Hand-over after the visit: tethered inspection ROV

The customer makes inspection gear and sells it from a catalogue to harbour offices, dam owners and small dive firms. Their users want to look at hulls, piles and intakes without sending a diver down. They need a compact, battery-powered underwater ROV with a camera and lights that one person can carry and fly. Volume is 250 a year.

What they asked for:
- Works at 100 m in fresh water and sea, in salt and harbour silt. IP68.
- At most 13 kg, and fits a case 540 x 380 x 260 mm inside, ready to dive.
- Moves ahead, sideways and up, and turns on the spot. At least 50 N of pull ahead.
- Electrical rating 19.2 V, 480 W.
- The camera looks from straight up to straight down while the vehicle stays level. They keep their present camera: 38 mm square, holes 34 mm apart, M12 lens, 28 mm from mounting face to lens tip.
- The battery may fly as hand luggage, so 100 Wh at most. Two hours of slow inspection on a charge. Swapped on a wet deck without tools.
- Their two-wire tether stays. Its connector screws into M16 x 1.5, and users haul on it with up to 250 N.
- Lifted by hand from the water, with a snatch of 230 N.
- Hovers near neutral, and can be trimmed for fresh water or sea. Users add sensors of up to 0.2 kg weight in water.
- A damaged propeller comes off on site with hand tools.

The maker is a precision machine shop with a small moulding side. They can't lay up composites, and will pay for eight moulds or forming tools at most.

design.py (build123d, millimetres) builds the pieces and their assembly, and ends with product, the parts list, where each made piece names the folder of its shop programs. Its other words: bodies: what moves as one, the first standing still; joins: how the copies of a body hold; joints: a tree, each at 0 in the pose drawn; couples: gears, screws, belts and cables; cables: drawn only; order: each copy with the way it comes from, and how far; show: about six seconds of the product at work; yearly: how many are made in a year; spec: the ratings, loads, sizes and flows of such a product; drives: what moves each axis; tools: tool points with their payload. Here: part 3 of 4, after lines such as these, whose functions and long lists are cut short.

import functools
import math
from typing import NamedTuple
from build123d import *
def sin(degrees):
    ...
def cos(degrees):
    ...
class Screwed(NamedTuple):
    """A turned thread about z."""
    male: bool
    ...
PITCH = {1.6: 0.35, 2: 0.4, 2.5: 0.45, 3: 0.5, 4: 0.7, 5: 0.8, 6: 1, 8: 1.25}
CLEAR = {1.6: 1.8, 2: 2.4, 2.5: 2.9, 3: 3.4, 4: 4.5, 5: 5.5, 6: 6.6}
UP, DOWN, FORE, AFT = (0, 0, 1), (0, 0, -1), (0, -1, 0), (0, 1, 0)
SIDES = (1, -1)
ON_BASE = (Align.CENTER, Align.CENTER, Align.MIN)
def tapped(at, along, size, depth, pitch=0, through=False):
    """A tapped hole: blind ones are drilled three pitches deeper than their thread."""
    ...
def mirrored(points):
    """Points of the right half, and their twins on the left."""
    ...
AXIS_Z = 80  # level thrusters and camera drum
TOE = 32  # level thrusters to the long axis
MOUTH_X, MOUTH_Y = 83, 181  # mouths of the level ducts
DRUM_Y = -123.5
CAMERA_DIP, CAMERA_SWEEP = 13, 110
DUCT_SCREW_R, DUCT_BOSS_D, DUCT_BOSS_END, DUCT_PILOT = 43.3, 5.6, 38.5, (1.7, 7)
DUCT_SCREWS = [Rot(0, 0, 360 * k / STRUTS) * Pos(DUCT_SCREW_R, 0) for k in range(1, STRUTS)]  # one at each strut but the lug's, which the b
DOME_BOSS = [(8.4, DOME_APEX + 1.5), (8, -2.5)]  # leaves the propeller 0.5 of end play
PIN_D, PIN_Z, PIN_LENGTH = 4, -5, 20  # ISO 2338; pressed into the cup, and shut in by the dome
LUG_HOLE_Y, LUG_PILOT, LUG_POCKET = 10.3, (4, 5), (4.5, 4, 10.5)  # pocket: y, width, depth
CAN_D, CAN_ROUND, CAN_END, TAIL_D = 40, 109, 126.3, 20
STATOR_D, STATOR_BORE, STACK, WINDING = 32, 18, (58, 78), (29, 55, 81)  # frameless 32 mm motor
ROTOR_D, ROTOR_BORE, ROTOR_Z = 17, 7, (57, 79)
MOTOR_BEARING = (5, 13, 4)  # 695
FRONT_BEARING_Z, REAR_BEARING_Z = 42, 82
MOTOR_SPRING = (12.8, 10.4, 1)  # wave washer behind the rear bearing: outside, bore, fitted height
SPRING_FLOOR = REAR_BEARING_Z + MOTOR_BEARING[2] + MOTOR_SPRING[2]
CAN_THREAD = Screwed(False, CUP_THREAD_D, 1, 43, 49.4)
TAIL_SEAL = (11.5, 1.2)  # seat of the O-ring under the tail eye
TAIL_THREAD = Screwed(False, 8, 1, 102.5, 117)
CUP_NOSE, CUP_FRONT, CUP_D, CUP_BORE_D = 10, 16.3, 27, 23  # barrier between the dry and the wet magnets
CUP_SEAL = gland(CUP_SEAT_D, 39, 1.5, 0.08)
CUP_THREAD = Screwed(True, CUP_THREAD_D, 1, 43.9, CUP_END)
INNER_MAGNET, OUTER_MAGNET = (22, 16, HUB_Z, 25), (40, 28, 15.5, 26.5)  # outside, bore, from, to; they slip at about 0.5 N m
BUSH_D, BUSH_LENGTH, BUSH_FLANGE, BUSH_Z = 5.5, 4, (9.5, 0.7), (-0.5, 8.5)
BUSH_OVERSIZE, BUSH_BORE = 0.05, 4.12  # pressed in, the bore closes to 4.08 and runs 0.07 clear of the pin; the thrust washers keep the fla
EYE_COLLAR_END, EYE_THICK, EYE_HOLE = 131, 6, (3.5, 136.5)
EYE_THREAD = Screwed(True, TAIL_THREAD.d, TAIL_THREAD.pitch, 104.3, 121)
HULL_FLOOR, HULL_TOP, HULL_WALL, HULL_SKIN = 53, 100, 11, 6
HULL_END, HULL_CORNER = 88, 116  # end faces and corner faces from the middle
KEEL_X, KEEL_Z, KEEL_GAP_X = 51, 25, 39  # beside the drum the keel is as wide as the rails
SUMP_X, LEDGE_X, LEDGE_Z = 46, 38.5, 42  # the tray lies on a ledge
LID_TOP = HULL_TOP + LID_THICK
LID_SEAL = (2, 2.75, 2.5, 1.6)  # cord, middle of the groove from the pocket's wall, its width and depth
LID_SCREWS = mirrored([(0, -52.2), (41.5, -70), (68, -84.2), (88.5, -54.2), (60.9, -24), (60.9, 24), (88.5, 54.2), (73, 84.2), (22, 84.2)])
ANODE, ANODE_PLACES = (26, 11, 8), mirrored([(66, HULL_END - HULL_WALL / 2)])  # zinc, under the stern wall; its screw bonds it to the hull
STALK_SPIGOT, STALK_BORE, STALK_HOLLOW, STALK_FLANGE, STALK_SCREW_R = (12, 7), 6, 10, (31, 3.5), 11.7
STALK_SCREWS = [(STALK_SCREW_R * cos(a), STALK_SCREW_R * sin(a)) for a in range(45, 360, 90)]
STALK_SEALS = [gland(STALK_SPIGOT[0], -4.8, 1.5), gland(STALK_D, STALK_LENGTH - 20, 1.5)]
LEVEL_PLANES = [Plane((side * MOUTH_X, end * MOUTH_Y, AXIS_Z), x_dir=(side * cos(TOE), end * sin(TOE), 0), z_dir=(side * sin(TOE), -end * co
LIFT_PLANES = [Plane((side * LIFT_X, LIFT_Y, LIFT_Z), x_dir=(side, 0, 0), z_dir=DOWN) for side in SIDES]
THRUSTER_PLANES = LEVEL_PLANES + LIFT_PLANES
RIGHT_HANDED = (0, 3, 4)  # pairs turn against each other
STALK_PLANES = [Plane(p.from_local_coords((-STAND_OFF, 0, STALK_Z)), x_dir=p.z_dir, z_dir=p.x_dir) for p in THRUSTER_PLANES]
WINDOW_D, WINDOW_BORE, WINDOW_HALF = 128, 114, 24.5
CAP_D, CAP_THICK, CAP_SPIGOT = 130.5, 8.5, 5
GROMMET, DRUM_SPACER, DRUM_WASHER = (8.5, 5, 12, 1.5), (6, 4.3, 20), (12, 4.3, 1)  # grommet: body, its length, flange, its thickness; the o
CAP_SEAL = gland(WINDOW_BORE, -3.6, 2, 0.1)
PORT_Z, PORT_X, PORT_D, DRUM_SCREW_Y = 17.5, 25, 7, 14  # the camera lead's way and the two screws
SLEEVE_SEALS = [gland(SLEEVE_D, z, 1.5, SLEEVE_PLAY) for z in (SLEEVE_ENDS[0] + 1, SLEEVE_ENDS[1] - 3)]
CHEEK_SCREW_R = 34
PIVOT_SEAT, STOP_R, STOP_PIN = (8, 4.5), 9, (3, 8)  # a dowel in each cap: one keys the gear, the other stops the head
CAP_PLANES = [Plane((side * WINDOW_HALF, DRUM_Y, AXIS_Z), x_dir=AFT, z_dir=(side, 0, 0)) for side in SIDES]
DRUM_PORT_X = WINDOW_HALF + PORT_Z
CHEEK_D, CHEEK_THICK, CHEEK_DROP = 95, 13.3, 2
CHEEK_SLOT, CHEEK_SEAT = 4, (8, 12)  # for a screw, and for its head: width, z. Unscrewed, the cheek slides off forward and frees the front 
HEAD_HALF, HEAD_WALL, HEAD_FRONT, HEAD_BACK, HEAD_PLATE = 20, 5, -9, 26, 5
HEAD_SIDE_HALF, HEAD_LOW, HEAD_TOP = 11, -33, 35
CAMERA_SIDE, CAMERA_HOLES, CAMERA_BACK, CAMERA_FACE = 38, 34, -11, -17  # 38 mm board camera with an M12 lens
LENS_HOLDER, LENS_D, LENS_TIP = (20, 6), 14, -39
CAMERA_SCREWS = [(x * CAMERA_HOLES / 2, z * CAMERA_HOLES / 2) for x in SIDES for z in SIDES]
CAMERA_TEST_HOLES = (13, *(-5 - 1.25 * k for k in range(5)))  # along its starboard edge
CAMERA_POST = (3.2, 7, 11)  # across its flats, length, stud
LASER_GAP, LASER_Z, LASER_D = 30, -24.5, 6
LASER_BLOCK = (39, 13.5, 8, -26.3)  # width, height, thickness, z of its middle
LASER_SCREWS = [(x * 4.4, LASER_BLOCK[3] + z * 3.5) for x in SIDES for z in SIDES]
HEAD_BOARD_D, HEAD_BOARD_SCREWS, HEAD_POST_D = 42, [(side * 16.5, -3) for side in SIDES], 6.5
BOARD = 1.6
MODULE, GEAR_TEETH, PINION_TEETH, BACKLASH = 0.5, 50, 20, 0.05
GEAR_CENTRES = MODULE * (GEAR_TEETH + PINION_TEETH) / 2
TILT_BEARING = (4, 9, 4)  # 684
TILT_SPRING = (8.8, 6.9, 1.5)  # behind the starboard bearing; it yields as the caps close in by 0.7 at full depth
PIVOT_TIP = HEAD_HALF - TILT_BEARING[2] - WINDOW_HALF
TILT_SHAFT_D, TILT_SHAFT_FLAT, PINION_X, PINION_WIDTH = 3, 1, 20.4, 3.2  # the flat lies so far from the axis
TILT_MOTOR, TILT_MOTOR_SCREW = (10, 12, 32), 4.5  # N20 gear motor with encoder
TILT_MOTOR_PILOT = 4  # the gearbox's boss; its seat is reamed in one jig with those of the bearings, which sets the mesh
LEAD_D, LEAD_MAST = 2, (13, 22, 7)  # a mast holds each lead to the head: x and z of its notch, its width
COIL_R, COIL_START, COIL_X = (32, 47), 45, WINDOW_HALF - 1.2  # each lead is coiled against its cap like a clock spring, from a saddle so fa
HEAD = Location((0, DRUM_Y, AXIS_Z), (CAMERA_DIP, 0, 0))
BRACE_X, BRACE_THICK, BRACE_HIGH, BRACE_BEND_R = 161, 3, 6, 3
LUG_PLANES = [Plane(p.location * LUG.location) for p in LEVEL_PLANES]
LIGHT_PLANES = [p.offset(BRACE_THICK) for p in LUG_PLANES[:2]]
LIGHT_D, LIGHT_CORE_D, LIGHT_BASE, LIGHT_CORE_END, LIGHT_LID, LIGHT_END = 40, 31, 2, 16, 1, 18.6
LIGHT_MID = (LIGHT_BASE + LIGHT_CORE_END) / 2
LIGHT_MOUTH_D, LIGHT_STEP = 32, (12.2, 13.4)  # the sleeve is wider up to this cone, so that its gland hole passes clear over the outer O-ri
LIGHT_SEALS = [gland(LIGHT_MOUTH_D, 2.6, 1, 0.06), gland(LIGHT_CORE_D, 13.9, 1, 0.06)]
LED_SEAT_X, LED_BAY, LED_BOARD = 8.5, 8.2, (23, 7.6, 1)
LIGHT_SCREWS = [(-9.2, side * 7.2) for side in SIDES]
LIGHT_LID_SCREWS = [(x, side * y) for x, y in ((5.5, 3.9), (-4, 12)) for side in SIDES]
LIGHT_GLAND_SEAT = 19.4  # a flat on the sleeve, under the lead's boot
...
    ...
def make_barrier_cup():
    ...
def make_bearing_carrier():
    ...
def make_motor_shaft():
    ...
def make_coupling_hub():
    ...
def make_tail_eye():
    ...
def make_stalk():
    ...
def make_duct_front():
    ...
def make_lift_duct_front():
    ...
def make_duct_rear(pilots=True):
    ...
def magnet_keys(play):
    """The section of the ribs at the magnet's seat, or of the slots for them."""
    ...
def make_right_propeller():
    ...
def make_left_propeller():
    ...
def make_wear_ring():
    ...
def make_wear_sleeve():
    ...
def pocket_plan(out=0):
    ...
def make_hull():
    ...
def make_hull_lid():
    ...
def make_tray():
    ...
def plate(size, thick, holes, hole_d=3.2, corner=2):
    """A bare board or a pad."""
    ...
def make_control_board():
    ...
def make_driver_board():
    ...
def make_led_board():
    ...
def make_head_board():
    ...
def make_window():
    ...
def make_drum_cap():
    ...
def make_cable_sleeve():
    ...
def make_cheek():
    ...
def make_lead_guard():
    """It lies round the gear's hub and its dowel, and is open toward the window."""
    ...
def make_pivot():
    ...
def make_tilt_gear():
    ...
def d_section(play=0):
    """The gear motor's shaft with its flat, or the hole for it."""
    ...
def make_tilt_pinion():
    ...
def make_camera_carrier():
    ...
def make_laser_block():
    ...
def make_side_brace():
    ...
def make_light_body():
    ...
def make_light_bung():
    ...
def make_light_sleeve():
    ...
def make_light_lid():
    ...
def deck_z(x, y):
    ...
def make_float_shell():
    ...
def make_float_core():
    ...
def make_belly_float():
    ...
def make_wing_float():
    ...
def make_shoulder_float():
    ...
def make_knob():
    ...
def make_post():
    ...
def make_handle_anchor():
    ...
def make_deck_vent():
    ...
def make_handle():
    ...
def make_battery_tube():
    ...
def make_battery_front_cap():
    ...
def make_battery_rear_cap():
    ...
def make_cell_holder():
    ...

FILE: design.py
def cradle_plan():
    """From astern: a ring on two feet, and a belly for the thumb screws."""
    with BuildSketch() as plan:
        add(outline(rounded(both_halves([(BELLY_X, BELLY_LOW), (BELLY_X, KEEL_Z), (KEEL_X - 1, KEEL_Z), (KEEL_X - 1, FOOT_TOP), (BELLY_X, BATTERY_Z - 10)]), 3.2, 3.2)))
        with Locations((0, BATTERY_Z)):
            Circle(CRADLE_R)
        fillet([v for v in plan.vertices() if abs(math.hypot(v.X, v.Y - BATTERY_Z) - CRADLE_R) < 1e-3 and v.Y < BATTERY_Z - 1], 6)
    return plan.sketch


def make_cradle():
    mouth = CRADLE_BORE + 2 * CRADLE_LEAD_IN
    with BuildPart() as cradle:
        extrude(cradle_plan(), CRADLE_THICK, dir=UP)
        revolve(Pos(0, BATTERY_Z) * half([(mouth, 0), (CRADLE_BORE, CRADLE_LEAD_IN), (CRADLE_BORE, CRADLE_THICK)]), Axis((0, BATTERY_Z, 0), UP), mode=Mode.SUBTRACT)
        drill(CRADLE_HOLES)
    return cradle.part


def foot_plan():
    shoulder, seat = KEEL_Z + FOOT_PLAY, math.sqrt((FOOT_SEAT_D / 2) ** 2 - (BATTERY_Z - FOOT_TOP) ** 2)
    corners = rounded(both_halves([(BELLY_X, BELLY_LOW), (BELLY_X, shoulder), (KEEL_X - 2, shoulder), (KEEL_X - 2, shoulder + 6), (seat + 5, FOOT_TOP)]), 3.2, 3.2)
    return outline([*corners[:10], (seat, FOOT_TOP), (-seat, FOOT_TOP, -FOOT_SEAT_D / 2), *corners[10:]])


def make_battery_foot():
    with BuildPart() as foot:
        extrude(foot_plan(), FOOT_THICK, dir=UP)
        drill(FOOT_HOLES)
    return foot.part


def make_guide_rod():
    return turned(GUIDE_OUTSIDE)


# ---- Rails and trim ----
def rail_plan():
    return outline([(rail_nose(0), 0), (RAIL_REAR, 0), (RAIL_REAR, KEEL_Z - RAIL_TAIL_R), (RAIL_REAR - RAIL_TAIL_R, KEEL_Z, RAIL_TAIL_R), (RAIL_FRONT, KEEL_Z)], Plane.YZ)


def make_rail():
    with BuildPart() as rail:
        extrude(rail_plan(), RAIL_WIDTH / 2, both=True)
        with BuildSketch():
            with Locations(*((0, y) for y in RAIL_SLOTS_Y)):
                SlotOverall(RAIL_SLOT[1], RAIL_SLOT[0], rotation=90)
        extrude(amount=KEEL_Z, mode=Mode.SUBTRACT)
        drill(RAIL_SCREW_HOLES + RAIL_SCREW_SEATS + RAIL_HOLES)
    return rail.part


def make_trim_weight():
    with BuildPart() as weight:
        Box(*WEIGHT)
        drill(WEIGHT_HOLES)
    return weight.part


def make_trim_clamp():
    with BuildPart() as clamp:
        extrude(outline(CLAMP_SECTION, Plane.XZ), CLAMP_LENGTH / 2, both=True)
        drill(CLAMP_SCREW_HOLES + CLAMP_SCREW_SEATS + CLAMP_HOLES)
    return clamp.part


def make_trim_rod():
    return turned(TRIM_OUTSIDE)


# ---- Bought parts, to their catalogue sizes ----
HEADS = {"ISO4762": {1.6: (3, 1.6), 3: (5.5, 3), 4: (7, 4), 5: (8.5, 5)}, "ISO7380": {3: (5.7, 1.65)}, "ISO10642": {3: (6.72, 1.86)},
         "ISO7045": {2: (4, 1.6), 3: (5.6, 2.4)}, "TAPPING": {2.2: (4.2, 1.8)}}
KEYS = {1.6: 1.5, 3: 2, 4: 3, 5: 4}


@functools.cache
def screw(kind, size, length):
    head_d, high = HEADS[kind][size]
    shank = [(0.4, -length), (size, 0.8 * size - length)] if kind == "TAPPING" else [(0.8 * size, -length), (size, 0.1 * size - length)]
    head = {"ISO4762": [(size, 0), (head_d, 0), (head_d, 0.9 * high), (head_d - 0.2 * high, high)], "ISO10642": [(size, -high), (head_d, 0)]}.get(
        kind, [(size, 0), (head_d, 0), (head_d, 0.25 * high), (0.5 * head_d, high, 0.45 * head_d)])
    top = head[-1][1]
    with BuildPart() as part:
        revolve(half(shank + head), Axis.Z)
        with BuildSketch(Plane.XY.offset(top)):
            if kind in ("ISO7045", "TAPPING"):
                Rectangle(0.8 * size, 0.22 * size)
                Rectangle(0.22 * size, 0.8 * size)
            else:
                RegularPolygon(KEYS[size] / 2, 6, major_radius=False)
        extrude(amount=-0.55 * high, mode=Mode.SUBTRACT)
    return part.part


@functools.cache
def tube(outside, inside, z0, z1):
    with BuildPart() as part:
        revolve(ring(outside, inside, z0, z1), Axis.Z)
    return part.part


@functools.cache
def o_ring(bore, cord):
    with BuildPart() as part:
        Torus((bore + cord) / 2, cord / 2)
    return part.part


@functools.cache
def wave_washer(outside, inside, fitted):
    """Three waves of 0.15 strip, drawn 0.1 into each of the two faces that it presses."""
    strip, rise = 0.15, fitted + 0.05
    with BuildPart(mode=Mode.PRIVATE) as wave:
        for angle in range(0, 121, 10):
            with BuildSketch(Plane.XZ.rotated((0, 0, angle))):
                with Locations(((outside + inside) / 4, fitted / 2 + rise / 2 * cos(3 * angle))):
                    Rectangle((outside - inside) / 2, strip)
        loft(ruled=True)
    with BuildPart() as washer:
        with PolarLocations(0, 3):
            add(wave.part)
    return washer.part


def make_lead_saddle():
    with BuildPart() as saddle:
        Box(5, 6, LEAD_D + 0.8, align=ON_BASE)
        Box(5, LEAD_D + 0.2, LEAD_D + 0.3, align=ON_BASE, mode=Mode.SUBTRACT)
    return saddle.part


def block(x, y, z):
    with BuildPart() as part:
        Box(x, y, z, align=ON_BASE)
    return part.part


def make_stator():
    winding_d, z0, z1 = WINDING
    return turned([(winding_d, z0), (winding_d, STACK[0]), (STATOR_D - 0.05, STACK[0]), (STATOR_D - 0.05, STACK[1]), (winding_d, STACK[1]), (winding_d, z1)],
                  [(STATOR_BORE + 1.5, z0), (STATOR_BORE + 1.5, STACK[0]), (STATOR_BORE, STACK[0]), (STATOR_BORE, STACK[1]), (STATOR_BORE + 1.5, STACK[1]), (STATOR_BORE + 1.5, z1)])


def make_bush():
    (flange_d, flange), outside = BUSH_FLANGE, BUSH_D + BUSH_OVERSIZE
    return turned([(outside, flange - BUSH_LENGTH), (outside, 0), (flange_d, 0), (flange_d, flange)], [(BUSH_BORE, flange - BUSH_LENGTH), (BUSH_BORE, flange)])


def make_outer_magnet():
    with BuildPart() as magnet:
        revolve(ring(*OUTER_MAGNET), Axis.Z)
        extrude(magnet_keys(0.05), OUTER_MAGNET[3] - OUTER_MAGNET[2], mode=Mode.SUBTRACT)
    return magnet.part


def make_grommet():
    body, length, flange_d, flange = GROMMET
    return turned([(body, -length), (body, 0), (flange_d, 0), (flange_d, flange)], [(DRUM_SPACER[0], -length), (DRUM_SPACER[0], flange)])


def hexagon_post(size, across, length, stud):
    """A standoff with a stud below and a tapped hole above."""
    with BuildPart() as post:
        with BuildSketch():
            RegularPolygon(across / 2, 6, major_radius=False)
        extrude(amount=length)
        revolve(half([(0.8 * size, -stud), (size, 0.1 * size - stud), (size, 0)]), Axis.Z)
        revolve(half([(size, length - 2 * size), (size, length)]), Axis.Z, mode=Mode.SUBTRACT)
    return post.part


def make_lid_seal():
    cord, out, _, _ = LID_SEAL
    path = outline(pocket_plan(out)).wire()
    with BuildPart() as seal:
        with BuildSketch(Plane(path @ 0, z_dir=path % 0)):
            Circle(cord / 2)
        sweep(path=path)
    return seal.part


def make_camera():
    holder, holder_high = LENS_HOLDER
    stack = CAMERA_BACK - CAMERA_FACE
    with BuildPart() as camera:
        for z in (0, stack - 1.2):
            with BuildSketch(Plane.XY.offset(z)):
                RectangleRounded(CAMERA_SIDE, CAMERA_SIDE, 1.5)
            extrude(amount=1.2)
        with Locations(*CAMERA_SCREWS):
            Cylinder(1.9, stack, align=ON_BASE)
        Box(24, 24, stack, align=ON_BASE)
        with BuildSketch(Plane.XY.offset(stack)):
            RectangleRounded(holder, holder, 1.5)
        extrude(amount=holder_high)
        with BuildSketch(Plane.XY.offset(stack)):
            SlotOverall(holder + 8, 5.5)
            with Locations(*mirrored([(holder / 2 + 1.5, 0)])):
                Circle(1, mode=Mode.SUBTRACT)
        extrude(amount=3)
        with Locations((-7, CAMERA_SIDE / 2, 1.2)):  # the socket of the filter's switch, between the boards
            Box(9, 3, stack - 2.4, align=ON_BASE)
        tip = CAMERA_BACK - LENS_TIP
        revolve(half([(LENS_D + 1, stack), (LENS_D + 1, tip - 9), (12, tip - 9), (12, tip - 4), (LENS_D, tip - 4), (LENS_D, tip), (11, tip), (10, tip - 1), (0, tip - 0.1, 14)]), Axis.Z)
        with Locations(Location((0, LENS_D / 2, stack + holder_high + 3.5), (-90, 0, 0))):  # the grub screw that locks the focus
            Cylinder(1, 1.5, align=ON_BASE)
        with Locations(*CAMERA_SCREWS):
            Cylinder(1.2, stack, align=ON_BASE, mode=Mode.SUBTRACT)
        with Locations(*((-CAMERA_HOLES / 2, y, stack) for y in CAMERA_TEST_HOLES)):
            Hole(0.4, 1.2)
    return camera.part


def make_tilt_motor():
    wide, high, length = TILT_MOTOR
    with BuildPart() as motor:
        Box(wide, high, 9, align=(Align.CENTER, Align.CENTER, Align.MAX))
        with BuildSketch():
            Circle(high / 2)
            Rectangle(wide, high, mode=Mode.INTERSECT)
        extrude(amount=-length)
        Cylinder(TILT_MOTOR_PILOT / 2 - 0.01, 0.7, align=ON_BASE)
        Cylinder(TILT_SHAFT_D / 2 + 0.02, 8, mode=Mode.SUBTRACT)
        with Locations(*((0, side * TILT_MOTOR_SCREW) for side in SIDES)):
            Cylinder(0.8, 6, mode=Mode.SUBTRACT)
    return motor.part


def make_tilt_motor_shaft():
    with BuildPart() as shaft:
        Cylinder(TILT_SHAFT_D / 2, 8)
        extrude(d_section(), 9, dir=UP)
    return shaft.part


def make_module():
    with BuildPart() as module:
        add(plate(MODULE_SIZE[:2], MODULE_BASE, MODULE_HOLES))
        Box(MODULE_SIZE[0] - 18, MODULE_SIZE[1] - 4, MODULE_SIZE[2], align=ON_BASE)
    return module.part


def cable_tie(span, high):
    with BuildPart() as tie:
        with BuildSketch(Plane.XZ):
            RectangleRounded(span + 2, high + 2, 1.2)
            Rectangle(span, high, mode=Mode.SUBTRACT)
        extrude(amount=1.25, both=True)
        with Locations((span / 2 - 2, 0, high / 2)):
            Box(4.4, 4.4, 3.6, align=ON_BASE)
    return tie.part


def make_terminal_tab():
    """One leg lies on a cell's pole; the other stands back through the holder, and takes the lead."""
    wide, thick = TAB
    with BuildPart() as tab:
        Box(wide, TERMINAL_TAB, thick, align=(Align.CENTER, Align.MIN, Align.MAX))
        Box(wide, thick, TERMINAL_TAB, align=(Align.CENTER, Align.MIN, Align.MAX))
    return tab.part


def make_battery_socket():
    (flange_d, flange), (insert_d, deep) = SOCKET_FLANGE, SOCKET_INSERT
    room = insert_d + 2 * SOCKET_FLOAT
    return turned([(FRONT_CAP_THREAD.d, -SOCKET_LENGTH), (FRONT_CAP_THREAD.d, 0), (flange_d, 0), (flange_d, flange)], [(room, -deep), (room, flange)])


def make_socket_insert():
    (insert_d, deep), mouth = SOCKET_INSERT, SOCKET_FLANGE[1]
    return turned([(insert_d, -deep), (insert_d, mouth)], [(16, 2 - deep), (16, mouth - 1), (18, mouth)])


def make_thin_nut():
    with BuildPart() as nut:
        with BuildSketch():
            RegularPolygon(3.5, 6, major_radius=False)
            Circle(2, mode=Mode.SUBTRACT)
        extrude(amount=2)
        revolve(half([(7, 0), (8.2, 0.45), (8.2, 1.55), (7, 2)]), Axis.Z, mode=Mode.INTERSECT)
    return nut.part


def make_latch():
    length = FOOT_THICK + LATCH_THREAD
    with BuildPart() as latch:
        revolve(half([(4.2, -length), (5, 0.4 - length), (5, -FOOT_THICK), (3.7, -FOOT_THICK), (3.7, 0), (10, 0), (10, 9), (18, 9), (18, 13.5), (17, 14)]), Axis.Z)
        with PolarLocations(9.5, 18):
            with Locations((0, 0, 9)):
                Cylinder(1, 5, align=ON_BASE, mode=Mode.SUBTRACT)
    return latch.part


def make_light_plug():
    low = PLUG_LOW - HULL_FLOOR
    with BuildPart() as plug:
        revolve(half([(0, low - 5.2), (10.4, low, 5.2), (9, low + 3), (9, -29), (16, -25), (16, -4)]), Axis.Z)
        revolve(half([(12, -12.5), (12, -4)]), Axis.Z, mode=Mode.SUBTRACT)
    return plug.part


def make_tether_socket():
    with BuildPart() as socket:
        revolve(half(TETHER_SOCKET), Axis.Z)
        with PolarLocations(19, 18):
            with Locations((0, 0, 10)):
                Cylinder(1.8, 20, align=ON_BASE, mode=Mode.SUBTRACT)
        revolve(half([(20, 14), (20, TETHER_SOCKET[-1][1])]), Axis.Z, mode=Mode.SUBTRACT)
    return socket.part


def make_hex_plug(high, shank=HULL_WALL + 2):
    """An M10 x 1 fitting with a 16 mm hexagon."""
    with BuildPart() as plug:
        with BuildSketch():
            RegularPolygon(8, 6, major_radius=False)
        extrude(amount=high)
        Cylinder(5, shank, align=(Align.CENTER, Align.CENTER, Align.MAX))
    return plug.part


# ---- Where the copies go ----
def facing(at, way):
    """A place whose z points that way."""
    return Plane(at, z_dir=way).location


def seated(place, groove):
    return place * Pos(0, 0, groove.z + groove.width / 2)


def on_deck(x, y):
    return facing((x, y, deck_z(x, y)), (x, y - FLOAT_CROWN_Y, FLOAT_CROWN))


FLIP = Rot(180, 0, 0)
FORWARD = Rot(90, 0, 0)  # z toward the nose, y up

THRUSTERS, STALKS, CAPS, LUGS, LIGHTS = ([p.location for p in planes] for planes in (THRUSTER_PLANES, STALK_PLANES, CAP_PLANES, LUG_PLANES, LIGHT_PLANES))
SLEEVES = [facing((side * DRUM_PORT_X, -HULL_END, AXIS_Z), AFT) for side in SIDES]
EYE_X, EYE_Y = MOUTH_X + EYE_HOLE[1] * sin(TOE), MOUTH_Y - EYE_HOLE[1] * cos(TOE)
TIE_SPAN = BRACE_X + BRACE_THICK - EYE_X - 0.5
TIES = [Location((side * (BRACE_X + BRACE_THICK - TIE_SPAN / 2), end * EYE_Y, AXIS_Z), (0, 0, 90 - side * 90)) for end in (-1, 1) for side in SIDES]
TILT_MOTOR_PLACE = HEAD * Plane((HEAD_HALF - HEAD_WALL, GEAR_CENTRES, 0), x_dir=AFT, z_dir=(1, 0, 0)).location
PINION_PHASE = 180 / PINION_TEETH + CAMERA_DIP * GEAR_TEETH / PINION_TEETH
HEAD_BOARD_PLACE = HEAD * Pos(0, 0, HEAD_TOP + BOARD) * Rot(0, 180, 0)
PACK = REAR_CAP_PLANE.location * Pos(0, 0, -BATTERY_SPIGOT) * FLIP  # z runs forward; the protection board lies in the rear cap
LINKS = [(x + CELL_PITCH / 2, POLE_Y * (-1) ** k) for k, x in enumerate(CELLS_X[:-1])]  # the cells lie turn about, and each link joins two of their poles
TERMINALS = [(CELLS_X[0], -POLE_Y), (CELLS_X[-1], POLE_Y)]
SADDLES = [Plane((side * WINDOW_HALF, DRUM_Y + COIL_R[0] * cos(COIL_START), AXIS_Z - COIL_R[0] * sin(COIL_START)), x_dir=(0, sin(COIL_START), cos(COIL_START)), z_dir=(-side, 0, 0)).location
           for side in SIDES]
WINGS, SHOULDERS, QUARTERS = ([Pos(0, 0, top - high), Location((0, 0, top), (0, 180, 0))]
                              for top, high in ((HULL_FLOOR, WING_FLOAT[1]), (LID_TOP - 1, SHOULDER_FLOAT[1]), (AXIS_Z - 3, SHOULDER_FLOAT[1])))
CHEEK_MOUNTS = [place * Pos(0, side * CHEEK_SCREW_R, CAP_THICK + CHEEK_SEAT[1]) for place in CAPS for side in SIDES]
DRUM_MOUNTS = [facing((side * DRUM_PORT_X, -HULL_END, AXIS_Z + end * DRUM_SCREW_Y), FORE) for side in SIDES for end in SIDES]
CAP_SCREWS = [TUBE_PLANE.location * facing(hole.at, -Vector(hole.along)) * Pos(0, 0, (HEADS["ISO10642"][3][0] - CAP_SCREW_SINK) / 2) for hole in TUBE_HOLES]
FOOT_Y = STERN_Y + FOOT_Z + FOOT_THICK
LEAD_TIE_SPAN = BRACE_THICK + LIGHT_LEAD_D

if __name__ == "__main__":
    can, cup, carrier, shaft, hub, eye = make_motor_can(), make_barrier_cup(), make_bearing_carrier(), make_motor_shaft(), make_coupling_hub(), make_tail_eye()
    duct_front, lift_duct_front, duct_rear = make_duct_front(), make_lift_duct_front(), make_duct_rear()
    right_propeller, left_propeller, wear_ring, wear_sleeve = make_right_propeller(), make_left_propeller(), make_wear_ring(), make_wear_sleeve()
    stalk, stator, bush, outer_magnet, cap, sleeve, cheek = make_stalk(), make_stator(), make_bush(), make_outer_magnet(), make_drum_cap(), make_cable_sleeve(), make_cheek()
    brace, light_body, light_sleeve, light_lid, light_bung, led_board = make_side_brace(), make_light_body(), make_light_sleeve(), make_light_lid(), make_light_bung(), make_led_board()
    knob, post, anchor, vent, holder, cradle, guide = make_knob(), make_post(), make_handle_anchor(), make_deck_vent(), make_cell_holder(), make_cradle(), make_guide_rod()
    rail, clamp, rod, weight, driver, light_plug = make_rail(), make_trim_clamp(), make_trim_rod(), make_trim_weight(), make_driver_board(), make_light_plug()
    tie, lead_tie, grommet, latch = cable_tie(TIE_SPAN, EYE_THICK), cable_tie(LEAD_TIE_SPAN, LIGHT_LEAD_D), make_grommet(), make_latch()
    standoff, camera_post, anode = hexagon_post(3, *STANDOFF), hexagon_post(2, *CAMERA_POST), plate(ANODE[:2], ANODE[2], [(0, 0)], CLEAR[4], 4)
    pad, thin_nut = plate(DRIVER_SIZE, PAD_THICK, DRIVER_HOLES, SPACER_D + 0.4, 3), make_thin_nut()
    cell, cell_pad = plate(CELL[:2], CELL[2], [], corner=CELL_EDGE_R), block(CELL_PAD[0], CELL[1] - 2 * CELL_EDGE_R, CELL[2] - 10)
    tab, terminal_tab = block(CELL_PITCH + 7, *TAB), make_terminal_tab()
    laser = turned([(LASER_D, 0), (LASER_D, LASER_BLOCK[2] + 1)], [(3, LASER_BLOCK[2]), (3, LASER_BLOCK[2] + 1)])
    light_gland = turned([(5, -10), (5, 0), (8.6, 0), (8.6, 2), (7, 3), (7, 20)])
    light_socket = turned([(12, -12), (12, -4), (16, -4), (16, 0), (10, 0), (10, HULL_SKIN + 2)])
    set_screw = turned([(3.1, -16), (4, -15.5), (4, 0)], [(2, -2.5), (2, 0)])
    stud = turned([(POST_STUD[0] - 1.5, -POST_STUD[1]), (POST_STUD[0], 0.75 - POST_STUD[1]), (POST_STUD[0], -0.75), (POST_STUD[0] - 1.5, 0)])
    saddle, wing_float, shoulder_float = make_lead_saddle(), make_wing_float(), make_shoulder_float()

    assembly = Compound(children=[
        Location() * make_hull(),  # Hull-1
        Pos(0, 0, HULL_TOP) * make_hull_lid(),  # Hull lid-1
        Pos(0, 0, HULL_TOP - LID_SEAL[3] / 2) * make_lid_seal(),  # Lid seal-1
        *[Pos(x, y, LID_TOP) * screw("ISO10642", 3, 12) for x, y in LID_SCREWS],  # Lid screw
        facing((STERN_PORTS[0][0], HULL_END, STERN_PORTS[0][1]), AFT) * make_hex_plug(10),  # Depth sensor-1
        facing((STERN_PORTS[1][0], HULL_END, STERN_PORTS[1][1]), AFT) * make_hex_plug(6),  # Vent plug-1
        facing((0, HULL_END, BATTERY_Z), AFT) * turned([(PLUG_THREAD[0], -HULL_WALL), (PLUG_THREAD[0], 0), (26, 0), (26, 2.5), (15.9, 2.5), (15.9, 13.5), (14.9, 14.5)]),  # Battery plug-1
        *[Pos(x, y, HULL_FLOOR - ANODE[2]) * anode for x, y in ANODE_PLACES],  # Anode
        *[Pos(x, y, HULL_FLOOR - ANODE[2]) * FLIP * screw("ISO4762", 4, 16) for x, y in ANODE_PLACES],  # Anode screw
        *[Pos(x, y, HULL_FLOOR) * light_socket for x, y in mirrored([LIGHT_SOCKET])],  # Light socket
        *[Pos(x, y, HULL_FLOOR) * light_plug for x, y in mirrored([LIGHT_SOCKET])],  # Light plug
        Pos(-TRAY_NOTCH[0] / 2, PROBE_Y, SUMP_FLOOR) * block(20, 10, 2),  # Leak probe-1

        Pos(0, 0, LEDGE_Z) * make_tray(),  # Tray-1
        Pos(0, MODEM_Y, LEDGE_Z) * FLIP * make_module(),  # Modem-1
        Pos(0, SERVER_Y, LEDGE_Z) * FLIP * make_module(),  # Serial server-1
        *[Pos(x, y, LEDGE_Z - MODULE_BASE) * FLIP * screw("ISO7045", 3, 6) for x, y in MODULE_SCREWS],  # Module screw
        *[spot * pad for spot in DRIVER_SPOTS],  # Driver pad
        *[Pos(x, y, TRAY_TOP) * tube(SPACER_D, 3.2, 0, PAD_THICK) for x, y in DRIVER_SCREWS + LEDGE_SCREWS],  # Driver spacer
        *[spot * Pos(0, 0, PAD_THICK) * driver for spot in DRIVER_SPOTS],  # Driver board
        *[Pos(x, y, BOARD_TOP) * screw("ISO7045", 3, 6) for x, y in DRIVER_SCREWS],  # Driver screw
        *[Pos(x, y, BOARD_TOP) * screw("ISO7045", 3, 12) for x, y in TRAY_SCREWS],  # Tray screw
        *[Pos(x, y, BOARD_TOP) * standoff for x, y in STANDOFFS],  # Standoff
        Pos(0, CONTROL_Y, CONTROL_Z) * make_control_board(),  # Control board-1
        *[Pos(x, y, CONTROL_Z + BOARD) * screw("ISO7045", 3, 6) for x, y in STANDOFFS],  # Control screw

        *[place * stalk for place in STALKS],  # Stalk
        *[seated(place, STALK_SEALS[0]) * o_ring(9.5, 1.5) for place in STALKS],  # Stalk foot seal
        *[seated(place, STALK_SEALS[1]) * o_ring(13.5, 1.5) for place in STALKS],  # Stalk head seal
        *[place * Pos(x, y, STALK_FLANGE[1]) * screw("ISO4762", 3, 10) for place in STALKS for x, y in STALK_SCREWS],  # Stalk screw
        *[place * can for place in THRUSTERS],  # Motor can
        *[place * stator for place in THRUSTERS],  # Motor stator
        *[place * tube(ROTOR_D, ROTOR_BORE, *ROTOR_Z) for place in THRUSTERS],  # Motor rotor
        *[place * shaft for place in THRUSTERS],  # Motor shaft
        *[place * Pos(0, 0, z) * tube(7.6, MOTOR_BEARING[0], 0, MOTOR_BEARING[2]) for place in THRUSTERS for z in (FRONT_BEARING_Z, REAR_BEARING_Z)],  # Motor bearing inner
        *[place * Pos(0, 0, z) * tube(MOTOR_BEARING[1], 7.9, 0, MOTOR_BEARING[2]) for place in THRUSTERS for z in (FRONT_BEARING_Z, REAR_BEARING_Z)],  # Motor bearing outer
        *[place * Pos(0, 0, SPRING_FLOOR - MOTOR_SPRING[2]) * wave_washer(*MOTOR_SPRING) for place in THRUSTERS],  # Motor spring
        *[place * carrier for place in THRUSTERS],  # Bearing carrier
        *[place * hub for place in THRUSTERS],  # Coupling hub
        *[place * tube(*INNER_MAGNET) for place in THRUSTERS],  # Inner magnet
        *[place * cup for place in THRUSTERS],  # Barrier cup
        *[seated(place, CUP_SEAL) * o_ring(33.5, 1.5) for place in THRUSTERS],  # Cup seal
        *[place * wear_sleeve for place in THRUSTERS],  # Wear sleeve
        *[place * Pos(0, 0, PIN_Z) * tube(PIN_D, 0, 0, PIN_LENGTH) for place in THRUSTERS],  # Propeller pin
        *[place * Pos(0, 0, z) * tube(9, 4.3, 0, 0.8) for place in THRUSTERS for z in (DOME_BOSS[1][1], CUP_NOSE - 0.8)],  # Thrust washer
        *[place * right_propeller for k, place in enumerate(THRUSTERS) if k in RIGHT_HANDED],  # Right propeller
        *[place * left_propeller for k, place in enumerate(THRUSTERS) if k not in RIGHT_HANDED],  # Left propeller
        *[place * outer_magnet for place in THRUSTERS],  # Outer magnet
        *[place * wear_ring for place in THRUSTERS],  # Wear ring
        *[place * end * bush for place in THRUSTERS for end in (Pos(0, 0, BUSH_Z[0]) * FLIP, Pos(0, 0, BUSH_Z[1]))],  # Propeller bush
        *[place * duct_rear for place in THRUSTERS],  # Duct rear
        *[plane.location * duct_front for plane in LEVEL_PLANES],  # Duct front
        *[plane.location * lift_duct_front for plane in LIFT_PLANES],  # Lift duct front
        *[place * boss * Pos(0, 0, DUCT_BOSS_END) * screw("TAPPING", 2.2, 19) for place in THRUSTERS for boss in DUCT_SCREWS],  # Duct screw
        *[place * Pos(0, 0, CAN_END - TAIL_SEAL[1] / 2) * o_ring(8, 1.5) for place in THRUSTERS],  # Tail seal
        *[place * eye for place in THRUSTERS],  # Tail eye

        *[place * cap for place in CAPS],  # Drum cap
        *[seated(place, CAP_SEAL) * o_ring(110.5, 2) for place in CAPS],  # Window seal
        facing((0, DRUM_Y, AXIS_Z), (1, 0, 0)) * make_window(),  # Window-1
        *[place * sleeve for place in SLEEVES],  # Cable sleeve
        *[seated(place, groove) * o_ring(7.5, 1.5) for place in SLEEVES for groove in SLEEVE_SEALS],  # Sleeve seal
        *[place * end * grommet for place in DRUM_MOUNTS for end in (Pos(0, 0, GROMMET[3]) * FLIP, Pos(0, 0, DRUM_SPACER[2] - GROMMET[3]))],  # Drum grommet
        *[place * tube(*DRUM_SPACER[:2], 0, DRUM_SPACER[2]) for place in DRUM_MOUNTS],  # Drum spacer
        *[place * Pos(0, 0, DRUM_SPACER[2]) * tube(*DRUM_WASHER[:2], 0, DRUM_WASHER[2]) for place in DRUM_MOUNTS],  # Drum washer
        *[place * Pos(0, 0, DRUM_SPACER[2] + DRUM_WASHER[2]) * screw("ISO4762", 4, 30) for place in DRUM_MOUNTS],  # Drum screw
        *[Pos(0, 0, -CHEEK_DROP) * place * Pos(0, 0, CAP_THICK) * cheek for place in CAPS],  # Cheek
        *[place * tube(7, 3.2, 0, 0.5) for place in CHEEK_MOUNTS],  # Cheek washer
        *[place * Pos(0, 0, 0.5) * screw("ISO7045", 3, 16) for place in CHEEK_MOUNTS],  # Cheek screw
        CAPS[0] * make_lead_guard(),  # Lead guard-1
        CAPS[0] * make_tilt_gear(),  # Tilt gear-1
        CAPS[1] * make_pivot(),  # Pivot-1
        *[place * Pos(STOP_R, 0, 4.5 - STOP_PIN[1]) * tube(STOP_PIN[0], 0, 0, STOP_PIN[1]) for place in CAPS],  # Dowel
        *[place * saddle for place in SADDLES],  # Lead saddle
        *[place * Pos(0, 0, PIVOT_TIP) * tube(5.6, TILT_BEARING[0], 0, TILT_BEARING[2]) for place in CAPS],  # Tilt bearing inner
        *[place * Pos(0, 0, PIVOT_TIP) * tube(TILT_BEARING[1], 5.9, 0, TILT_BEARING[2]) for place in CAPS],  # Tilt bearing outer
        CAPS[1] * Pos(0, 0, PIVOT_TIP - TILT_SPRING[2]) * wave_washer(*TILT_SPRING),  # Tilt spring-1
        HEAD * make_camera_carrier(),  # Camera carrier-1
        HEAD * Pos(0, CAMERA_BACK, 0) * FORWARD * make_camera(),  # Camera-1
        *[HEAD * Pos(x, CAMERA_FACE, z) * FORWARD * camera_post for x, z in CAMERA_SCREWS],  # Camera post
        HEAD * Pos(0, HEAD_FRONT, 0) * FORWARD * make_laser_block(),  # Laser block-1
        *[HEAD * Pos(side * LASER_GAP / 2, HEAD_FRONT, LASER_Z) * FORWARD * laser for side in SIDES],  # Laser
        *[HEAD * Pos(x, HEAD_FRONT - LASER_BLOCK[2], z) * FORWARD * screw("TAPPING", 2.2, 13) for x, z in LASER_SCREWS],  # Laser screw
        HEAD_BOARD_PLACE * make_head_board(),  # Head board-1
        *[HEAD * Pos(x, y, HEAD_TOP + BOARD) * screw("TAPPING", 2.2, 6.5) for x, y in HEAD_BOARD_SCREWS],  # Head board screw
        TILT_MOTOR_PLACE * make_tilt_motor(),  # Tilt motor-1
        TILT_MOTOR_PLACE * Rot(0, 0, PINION_PHASE) * make_tilt_motor_shaft(),  # Tilt motor shaft-1
        *[TILT_MOTOR_PLACE * Pos(0, side * TILT_MOTOR_SCREW, HEAD_WALL - 2) * screw("ISO4762", 1.6, 5) for side in SIDES],  # Tilt motor screw
        TILT_MOTOR_PLACE * Pos(0, 0, PINION_X - HEAD_HALF + HEAD_WALL) * Rot(0, 0, PINION_PHASE) * make_tilt_pinion(),  # Tilt pinion-1

        *[Rot(0, 0, turn) * brace for turn in (0, 180)],  # Side brace
        *[place * Pos(0, side * LUG_HOLE_Y, BRACE_THICK) * screw("ISO7045", 3, 8) for place in LUGS for side in SIDES],  # Brace screw
        *[place * Pos(0, side * LUG_HOLE_Y, 0) * tube(LUG_PILOT[0], 3, -4, 0) for place in LUGS for side in SIDES],  # Lug insert
        *[place * tie for place in TIES],  # Cable tie
        *[Location((side * (BRACE_X + LEAD_TIE_SPAN / 2), LEAD_TIE_Y, AXIS_Z), (0, 0, 90 - side * 90)) * lead_tie for side in SIDES],  # Lead tie
        *[place * light_body for place in LIGHTS],  # Light body
        *[seated(place, LIGHT_SEALS[0]) * o_ring(30, 1) for place in LIGHTS],  # Light base seal
        *[seated(place, LIGHT_SEALS[1]) * o_ring(29, 1) for place in LIGHTS],  # Light seal
        *[place * Plane((LED_SEAT_X, 0, LIGHT_MID), x_dir=AFT, z_dir=(1, 0, 0)).location * led_board for place in LIGHTS],  # LED board
        *[place * light_sleeve for place in LIGHTS],  # Light sleeve
        *[place * Pos(WELL_X, 0, LIGHT_CORE_END - BUNG_HIGH) * light_bung for place in LIGHTS],  # Light bung
        *[seated(place * Pos(WELL_X, 0, LIGHT_CORE_END - BUNG_HIGH), BUNG_SEAL) * o_ring(9, 1) for place in LIGHTS],  # Bung seal
        *[place * Pos(0, 0, LIGHT_CORE_END) * light_lid for place in LIGHTS],  # Light lid
        *[place * Pos(x, y, LIGHT_CORE_END + LIGHT_LID) * screw("ISO7045", 2, 4) for place in LIGHTS for x, y in LIGHT_LID_SCREWS],  # Light lid screw
        *[place * Pos(x, y, LIGHT_CORE_END + LIGHT_LID) * screw("ISO7380", 3, 20) for place in LIGHTS for x, y in LIGHT_SCREWS],  # Light screw
        *[place * facing((-LIGHT_GLAND_SEAT, 0, LIGHT_MID), (-1, 0, 0)) * light_gland for place in LIGHTS],  # Light gland

        Location() * make_float_shell(),  # Float shell-1
        Location() * make_float_core(),  # Float core-1
        Plane((-BELLY_FLOAT[1] / 2, 0, 0), x_dir=AFT, z_dir=(1, 0, 0)).location * make_belly_float(),  # Belly float-1
        *[place * wing_float for place in WINGS],  # Wing float
        *[place * shoulder_float for place in (*SHOULDERS, *(Rot(0, 0, 180) * place for place in QUARTERS))],  # Shoulder float
        *[Pos(x, y, LID_TOP + POST_STUD[1] - POST_STUD[2]) * stud for x, y in KNOBS],  # Post stud
        *[Pos(x, y, LID_TOP) * post for x, y in KNOBS],  # Post
        *[Pos(x, y, KNOB_Z) * knob for x, y in KNOBS],  # Knob
        *[Pos(x, y, FLOAT_RIM) * anchor for x, y in HANDLE_SCREWS],  # Handle anchor
        Plane((-HANDLE_WIDTH / 2, HANDLE_Y, HANDLE_Z), x_dir=AFT, z_dir=(1, 0, 0)).location * make_handle(),  # Handle-1
        *[Pos(x, y, HANDLE_Z + HANDLE_THICK) * screw("ISO4762", 5, 12) for x, y in HANDLE_SCREWS],  # Handle screw
        *[on_deck(x, y) * Pos(0, 0, VENT_GLUE) * vent for x, y in DECK_VENTS],  # Deck vent
        *[Pos(x, y, deck_z(x, y)) * tube(INSERT[0], 3, -INSERT[1], 0) for x, y in DECK_INSERTS],  # Deck insert

        TUBE_PLANE.location * make_battery_tube(),  # Battery tube-1
        FRONT_CAP_PLANE.location * make_battery_front_cap(),  # Battery front cap-1
        REAR_CAP_PLANE.location * make_battery_rear_cap(),  # Battery rear cap-1
        *[seated(plane.location, SPIGOT_SEAL) * o_ring(77, 2) for plane in (FRONT_CAP_PLANE, REAR_CAP_PLANE)],  # Battery seal
        *[place * screw("ISO10642", 3, 8) for place in CAP_SCREWS],  # Cap screw
        FRONT_CAP_PLANE.location * Pos(VALVE_PORT.at) * make_hex_plug(5, VALVE_PORT.depth + 1),  # Relief valve-1
        *[place * holder for place in (PACK, PACK * Pos(0, 0, PACK_LENGTH) * FLIP)],  # Cell holder
        *[PACK * Pos(x, 0, CELL_Z) * cell for x in CELLS_X],  # Cell
        *[PACK * Pos(x, 0, CELL_Z + 5) * cell_pad for x, _ in LINKS],  # Cell pad
        *[PACK * Pos(x, y, CELL_Z - TAB[1]) * tab for x, y in LINKS],  # Cell tab
        *[PACK * Pos(x, y, CELL_Z) * Rot(0, 0, 180 * (y > 0)) * terminal_tab for x, y in TERMINALS],  # Terminal tab
        PACK * tube(HOLDER_D + 2 * WRAP, HOLDER_D, 0, PACK_LENGTH),  # Pack wrap-1
        PACK * Pos(0, 0, PACK_LENGTH) * tube(*CUSHION[:2], 0, CUSHION[2]),  # Pack cushion-1
        PACK * Pos(0, 0, -BMS[2]) * block(*BMS),  # Protection board-1
        FRONT_CAP_PLANE.location * Pos(0, 0, BATTERY_CAP) * make_battery_socket(),  # Battery socket-1
        FRONT_CAP_PLANE.location * Pos(0, 0, BATTERY_CAP) * make_socket_insert(),  # Socket insert-1
        REAR_CAP_PLANE.location * Pos(0, 0, REAR_CAP_END) * make_tether_socket(),  # Tether socket-1
        *[Pos(0, y + CRADLE_THICK / 2, 0) * FORWARD * cradle for y in CRADLES_Y],  # Cradle
        *[facing((x, CRADLES_Y[0] + CRADLE_THICK / 2, z), AFT) * guide for x, z in GUIDES],  # Guide rod
        Pos(0, FOOT_Y, 0) * FORWARD * make_battery_foot(),  # Battery foot-1
        Pos(0, FOOT_Y - FOOT_THICK / 2, BELLY_LOW) * FLIP * screw("ISO4762", 5, 25),  # Foot screw-1
        *[facing((x, FOOT_Y, z), AFT) * latch for x, z in LATCHES],  # Battery latch

        *[Pos(side * RAIL_X, 0, 0) * rail for side in SIDES],  # Rail
        *[Pos(side * RAIL_X, y, KEEL_Z - RAIL_DOWEL[2] / 2) * tube(*RAIL_DOWEL[:2], 0, RAIL_DOWEL[2]) for side in SIDES for y in RAIL_DOWELS_Y],  # Rail dowel
        *[Pos(side * RAIL_X, y, RAIL_COUNTERBORE[1]) * FLIP * screw("ISO4762", 4, 30) for side in SIDES for y in RAIL_SCREWS_Y + CRADLES_Y],  # Rail screw
        *[facing((side * RAIL_X, rail_nose(z), z), -Vector(RAIL_NOSE_WAY)) * screw("ISO7380", 3, 4) for side in SIDES for z in RAIL_NOSE_Z],  # Rail nose screw

        *[Pos(side * (RAIL_X - (RAIL_WIDTH + WEIGHT[0]) / 2), WEIGHT_Y, KEEL_Z / 2) * weight for side in SIDES],  # Trim weight
        *[facing((side * (RAIL_X + RAIL_WIDTH / 2), WEIGHT_Y + end * RAIL_PITCH, KEEL_Z / 2), (side, 0, 0)) * screw("ISO4762", 4, 20) for side in SIDES for end in SIDES],  # Weight screw
        *[Location((side * KEEL_X, CLAMP_Y, 0), (0, 0, 90 - side * 90)) * clamp for side in SIDES],  # Trim clamp
        *[facing((side * (KEEL_X + CLAMP_WIDTH - CLAMP_COUNTERBORE[1]), CLAMP_Y + end * CLAMP_SCREW_Y, CLAMP_SCREW_Z), (side, 0, 0)) * screw("ISO4762", 4, 16) for side in SIDES for end in SIDES],  # Clamp screw
        *[facing((side * TRIM_X, TRIM_FRONT, TRIM_Z), AFT) * rod for side in SIDES],  # Trim rod
        *[Pos(side * TRIM_X, CLAMP_Y, TRIM_Z - TRIM_D / 2 - 16) * FLIP * set_screw for side in SIDES],  # Trim screw
        *[Pos(side * TRIM_X, CLAMP_Y, CLAMP_LOW) * FLIP * thin_nut for side in SIDES],  # Trim nut
    ])


# ---- The product ----
def copies(name, count, first=1):
    return [f"{name}-{k}" for k in range(first, first + count)]


def share(name, k, each):
    """The copies that belong to the k-th unit, if each unit has so many."""
    return copies(name, each, k * each + 1)


def xyz(vector):
    return [round(v, 4) for v in Vector(vector)]


def spot(place, x, y, z):
    return xyz((place * Pos(x, y, z)).position)


def listed(*threads):
    return [{"male": t.male, "d": t.d, "pitch": t.pitch, "from": [0, 0, t.z0], "to": [0, 0, t.z1]} for t in threads]


def tapped_in(holes):
    return [{"male": False, "d": h.thread, "pitch": h.pitch, "from": xyz(h.at), "to": xyz(Vector(h.at) + Vector(h.along) * h.thread_depth)} for h in holes if h.thread]


def made(name, material, finish, **more):
    return {name: {"folder": name.lower().replace(" ", "_"), "material": material, "finish": finish, **more}}


def bought(name, what, finish=None, material=None, grams=None, **more):
    return {name: {key: value for key, value in dict(bought=what, finish=finish, material=material, grams=grams, **more).items() if value is not None}}


ALUMINIUM, STAINLESS, NYLON, POLYESTER, NITRILE = "aluminium 6061-T6", "stainless steel 316", "PA6-GF30", "PBT-GF30", "rubber NBR"
ANODISED, DUCT_GREY, BLACK, BRIGHT = "black anodised", "#3a3d44 plastic", "black plastic", "stainless steel"
MOTOR = "frameless brushless motor 32 x 26, 19.2 V 80 W, 0.15 Nm at 4000 rpm"
GEAR_MOTOR = "N20 gear motor 298:1 with magnetic encoder, 6 V 1 W"
BATTERY_SOCKET = "underwater bulkhead socket with floating insert, 4 recessed concentric poles 30 A, 60 A for 10 s, M27 x 1.5 with O-ring"
MOTOR_BEARING_NAME, TILT_BEARING_NAME = "BEARING 695", "BEARING 684"
M10_PORT = listed(Screwed(True, 10, 1, -HULL_WALL - 2, 0))

PIECES = {}
for entry in [
    made("Hull", ALUMINIUM, ANODISED), made("Hull lid", ALUMINIUM, ANODISED, threads=tapped_in(LID_HOLES)), made("Tray", "aluminium 5052-H32", "aluminium"),
    made("Control board", "FR4", "green plastic"), made("Driver board", "FR4", "green plastic"), made("Head board", "FR4", "green plastic"), made("LED board", "FR4", "green plastic"),
    made("Stalk", ALUMINIUM, ANODISED), made("Motor can", ALUMINIUM, ANODISED, threads=listed(CAN_THREAD, TAIL_THREAD)),
    made("Motor shaft", "stainless steel 303", BRIGHT), made("Bearing carrier", ALUMINIUM, "aluminium"), made("Coupling hub", "free-cutting steel 11SMnPb30", "zinc steel"),
    made("Barrier cup", "acetal (POM)", BLACK, threads=listed(CUP_THREAD)), made("Tail eye", ALUMINIUM, ANODISED, threads=listed(EYE_THREAD)),
    made("Right propeller", POLYESTER, BLACK), made("Left propeller", POLYESTER, BLACK),  # it doesn't swell away from magnet and bushes in water
    made("Wear ring", "phenolic laminate", "#6b4226 plastic"), made("Wear sleeve", STAINLESS, BRIGHT),
    *(made(name, NYLON, DUCT_GREY) for name in ("Duct front", "Lift duct front", "Duct rear")),
    made("Drum cap", ALUMINIUM, ANODISED), made("Window", "acrylic", "clear"), made("Cable sleeve", "acetal (POM)", BLACK), made("Cheek", "foam", "#403f3e plastic"),
    made("Tilt gear", "stainless steel 303", BRIGHT), made("Pivot", "stainless steel 303", BRIGHT), made("Tilt pinion", "brass C360", "brass"),
    made("Camera carrier", "PA12", BLACK), made("Lead guard", "PA12", BLACK), made("Laser block", ALUMINIUM, ANODISED), made("Side brace", "aluminium 5052-H32", ANODISED),
    made("Light body", ALUMINIUM, "aluminium"), made("Light bung", ALUMINIUM, ANODISED), made("Light sleeve", "acrylic", "clear"), made("Light lid", "aluminium 5052-H32", ANODISED),
    # Core and cheeks are rigid subsea polyurethane of 0.24 g/cm3, the milled blocks cross-linked PVC of 0.2: both closed-cell, and rated beyond 150 m
    made("Float shell", "ABS", "#17181c paint"), *(made(name, "foam", BLACK) for name in ("Float core", "Belly float", "Wing float", "Shoulder float")),
    made("Post", ALUMINIUM, ANODISED, threads=tapped_in(POST_HOLES)), made("Knob", ALUMINIUM, ANODISED, threads=listed(KNOB_THREAD)),
    made("Handle anchor", ALUMINIUM, ANODISED), made("Handle", ALUMINIUM, ANODISED), made("Deck vent", ALUMINIUM, ANODISED),
    made("Battery tube", ALUMINIUM, ANODISED), made("Battery front cap", ALUMINIUM, ANODISED, threads=listed(FRONT_CAP_THREAD)),
    made("Battery rear cap", ALUMINIUM, ANODISED, threads=listed(REAR_CAP_THREAD)), made("Battery foot", ALUMINIUM, ANODISED), made("Cell holder", "PA12", BLACK),
    made("Cradle", ALUMINIUM, ANODISED), made("Guide rod", "acetal (POM)", BLACK),
    made("Rail", ALUMINIUM, ANODISED), made("Trim clamp", ALUMINIUM, ANODISED), made("Trim rod", STAINLESS, BRIGHT), made("Trim weight", STAINLESS, BRIGHT),
    *(bought(name, size, BRIGHT, STAINLESS) for name, size in {
        "Lid screw": "ISO10642 M3x12", "Tray screw": "ISO7045 M3x12", "Driver screw": "ISO7045 M3x6", "Module screw": "ISO7045 M3x6", "Control screw": "ISO7045 M3x6",
        "Stalk screw": "ISO4762 M3x10", "Propeller pin": "ISO2338 4x20", "Thrust washer": "ISO7089 M4", "Duct screw": "TAPPING 2.2x19", "Drum screw": "ISO4762 M4x30",
        "Dowel": "ISO2338 3x8", "Cheek washer": "ISO7089 M3", "Cheek screw": "ISO7045 M3x16", "Laser screw": "TAPPING 2.2x13", "Head board screw": "TAPPING 2.2x6.5", "Tilt motor screw": "ISO4762 M1.6x5",
        "Brace screw": "ISO7045 M3x8", "Lug insert": "INSERT M3x4", "Light lid screw": "ISO7045 M2x4", "Light screw": "ISO7380 M3x20", "Handle screw": "ISO4762 M5x12",
        "Cap screw": "ISO10642 M3x8", "Foot screw": "ISO4762 M5x25", "Anode screw": "ISO4762 M4x16", "Weight screw": "ISO4762 M4x20",
        "Rail screw": "ISO4762 M4x30", "Rail nose screw": "ISO7380 M3x4", "Clamp screw": "ISO4762 M4x16", "Trim screw": "ISO4026 M4x16", "Trim nut": "ISO4035 M4"}.items()),
    bought("Standoff", "hexagon standoff M3 x 27 with 12 mm stud", "aluminium", "aluminium", 1.9,
           threads=listed(Screwed(True, 3, PITCH[3], -STANDOFF[2], 0), Screwed(False, 3, PITCH[3], STANDOFF[1] - 6, STANDOFF[1]))),
    bought("Camera post", "hexagon standoff M2 x 7 with thread-forming 11 mm stud", "brass", "brass", 0.6, threads=listed(Screwed(True, 2, -PITCH[2], -CAMERA_POST[2], 0))),
    bought("Anode", "zinc anode 26 x 11 x 8 for an M4 screw", "zinc steel", "zinc", 15),
    bought("Drum grommet", "flanged rubber bush 6 x 8.5 x 5, flange 12 x 1.5, NBR 70", "black rubber", NITRILE, 0.3),
    bought("Drum spacer", "spacer 4.3 x 6 x 20", BRIGHT, STAINLESS, 2.2), bought("Drum washer", "large washer 4.3 x 12 x 1", BRIGHT, STAINLESS, 0.8),
    bought("Rail dowel", "hollow dowel 6 x 4.3 x 6", BRIGHT, STAINLESS, 0.7),
    bought("Deck insert", "knurled potting insert M3 x 6", BRIGHT, STAINLESS, 0.3, threads=listed(Screwed(False, 3, PITCH[3], -INSERT[1], 0))),
    bought("Post stud", "stud DIN 976 M6 x 16", BRIGHT, STAINLESS, 2.8, threads=listed(Screwed(True, POST_STUD[0], PITCH[POST_STUD[0]], -POST_STUD[1], 0))),
    *(bought(name, f"ORING {size}", "black rubber", NITRILE) for name, size in {
        "Stalk foot seal": "9.5x1.5", "Stalk head seal": "13.5x1.5", "Cup seal": "33.5x1.5", "Tail seal": "8x1.5", "Window seal": "110.5x2", "Sleeve seal": "7.5x1.5",
        "Light base seal": "30x1", "Light seal": "29x1", "Bung seal": "9x1", "Battery seal": "77x2"}.items()),
    bought("Lid seal", "O-ring 229 x 2, NBR 70, laid in the hull's groove", "black rubber", NITRILE, 2.7),  # 726 round its centre line, like the groove, so that it lies slack in the bends
    bought("Motor stator", MOTOR, "copper", "steel", 88), bought("Motor rotor", MOTOR, "nickel", "steel", 31),
    bought("Motor bearing inner", MOTOR_BEARING_NAME), bought("Motor bearing outer", MOTOR_BEARING_NAME), bought("Tilt bearing inner", TILT_BEARING_NAME), bought("Tilt bearing outer", TILT_BEARING_NAME),
    bought("Inner magnet", "NdFeB ring magnet 22 x 16 x 5, 8 poles", "nickel", "NdFeB", 6.7),
    bought("Outer magnet", "NdFeB ring magnet 40 x 28 x 11, 8 poles, with back iron, welded in a 316 jacket with two key slots", BRIGHT, STAINLESS, 54),
    bought("Motor spring", "wave washer for 13 mm bearings, 12.8 x 10.4 x 0.15, 1.7 free", BRIGHT, "spring steel", 0.05, flexible=True),
    bought("Tilt spring", "three-turn wave spring 8.8 x 6.9, 2.5 free, 0.5 solid", BRIGHT, "spring steel", 0.03, flexible=True),
    bought("Lead saddle", "self-adhesive cable saddle 5 x 6", BLACK, "PA6", 0.1), bought("Driver spacer", "nylon spacer 3.2 x 6 x 1", "white plastic", "PA6", 0.03),
    bought("Propeller bush", "flanged polymer plain bush for a 4 mm shaft, 5.5 x 4, bore 4.08 when pressed in", "grey plastic", "acetal (POM)", 0.1),
    bought("Tilt motor", GEAR_MOTOR, "zinc steel", "steel", 12, threads=tapped_in([tapped((0, side * TILT_MOTOR_SCREW, 0), DOWN, 1.6, 3) for side in SIDES])),
    bought("Tilt motor shaft", GEAR_MOTOR, BRIGHT, "steel", 1),
    bought("Camera", "4K IP board camera 38 x 38 with 2.7 mm M12 lens, 12 V 3 W", "#15171a plastic", "FR4", 32),
    bought("Laser", "laser diode module 6 x 9, 650 nm 1 mW, 5 V 0.1 W", "blackened steel", "brass", 1.5),
    bought("Modem", "power-line Ethernet modem module 46 x 32 on its thermal pad, 12 V 3 W", "green plastic", "FR4", 18),
    bought("Serial server", "serial-to-Ethernet server module 46 x 32 with two switched ports and a 3.3 V UART, 5 V 0.7 W", "green plastic", "FR4", 12),
    bought("Driver pad", "soft thermal pad 44 x 36 x 1.25, fitted at 1", "#9fb3c8 rubber", "silicone", 3),
    bought("Leak probe", "leak probe 20 x 10, 3.3 V", "blue plastic", "FR4", 1),
    bought("Depth sensor", "pressure and temperature sensor 30 bar, M10 x 1 with O-ring, 3.3 V", BRIGHT, STAINLESS, 22, threads=M10_PORT),
    bought("Vent plug", "vacuum test plug M10 x 1 with O-ring", BRIGHT, STAINLESS, 19, threads=M10_PORT),
    bought("Relief valve", "pressure relief valve 1 bar with vacuum test port, M10 x 1 with O-ring", ANODISED, "aluminium", 5, threads=listed(Screwed(True, 10, 1, -VALVE_PORT.depth - 1, 0))),
    bought("Battery socket", BATTERY_SOCKET, BLACK, "PEEK", 18, threads=listed(Screwed(True, FRONT_CAP_THREAD.d, FRONT_CAP_THREAD.pitch, -SOCKET_LENGTH, 0))),
    bought("Socket insert", BATTERY_SOCKET, BLACK, "PEEK", 9),
    bought("Battery plug", "underwater bulkhead plug, 4 concentric poles 30 A, 60 A for 10 s, M16 x 1.5 with O-rings", BLACK, "PEEK", 18, threads=listed(Screwed(True, *PLUG_THREAD, -HULL_WALL, 0))),
    bought("Tether socket", "underwater tether connector, 2 poles, 900 N, M16 x 1.5 with O-ring", ANODISED, "aluminium", 70, threads=listed(Screwed(True, 16, 1.5, -10, 0))),
    bought("Light socket", "underwater bulkhead socket with 316 body, 2 poles 3 A, keyed, M10 x 1 with O-ring", "blackened steel", STAINLESS, 14, threads=listed(Screwed(True, 10, 1, 0, HULL_SKIN + 2), Screwed(True, 12, 1, -12, -4))),
    bought("Light plug", "underwater elbow plug, 2 poles 3 A, with M12 locking sleeve", BLACK, "PEEK", 11, threads=listed(Screwed(False, 12, 1, -12.5, -4))),
    bought("Light gland", "potted cable penetrator M5 x 0.5 with boot and O-ring", BLACK, "PEEK", 3, threads=listed(Screwed(True, 5, 0.5, -10, LIGHT_MOUTH_D / 2 - LIGHT_GLAND_SEAT))),
    *(bought(name, "cable tie 2.5 x 100", BLACK, "PA6", 0.2, flexible=True) for name in ("Cable tie", "Lead tie")),
    bought("Cell", "rechargeable high-voltage lithium-ion pouch cell 10 x 54 x 70, 3.85 V 5 Ah, 5 mOhm, 30 A, 60 A for 10 s", "aluminium", "aluminium", 82),
    bought("Cell pad", f"self-adhesive foam pad 49 x 60 x {CELL_PAD[1]}, fitted at {CELL_PAD[0]}", "black rubber", "foam", 0.7),
    bought("Pack cushion", "self-adhesive foam ring 80 x 74 x 3", "black rubber", "foam", 0.3),
    bought("Pack wrap", "insulating heat-shrink sleeve, 130 flat x 0.25, cut to 75", "#2f6fb5 plastic", "PVC", 6.5),  # shrunk, it also draws in between the holders
    bought("Cell tab", "nickel-plated copper strip 10 x 0.3", "nickel", "copper", 0.5), bought("Terminal tab", "angled solder tab, nickel-plated copper 10 x 0.3", "nickel", "copper", 0.4),
    bought("Protection board", "5S lithium-ion protection board for 4.4 V cells, 30 A, 60 A for 10 s, with balancer, thermistor, fuse and keyed output plug", "green plastic", "FR4", 16),
    bought("Battery latch", "captive knurled thumb screw M5 x 17, waisted, with nylon locking patch", BRIGHT, STAINLESS, 17, threads=listed(Screwed(True, 5, PITCH[5], -FOOT_THICK - LATCH_THREAD, -FOOT_THICK))),
]:
    PIECES.update(entry)


def put(names, way=None, travel=0, **more):
    names = [names] if isinstance(names, str) else names
    return {"put": names, **({"from": xyz(way), "travel": travel} if way else {}), **more}


def built(name, steps, way, travel):
    """A group that is built aside, and then put in."""
    return [{"group": name, "steps": steps}, put(f"@{name}", way, travel)]


PROPELLERS = [f"Right propeller-{RIGHT_HANDED.index(k) + 1}" if k in RIGHT_HANDED else f"Left propeller-{k + 1 - sum(r < k for r in RIGHT_HANDED)}" for k in range(6)]
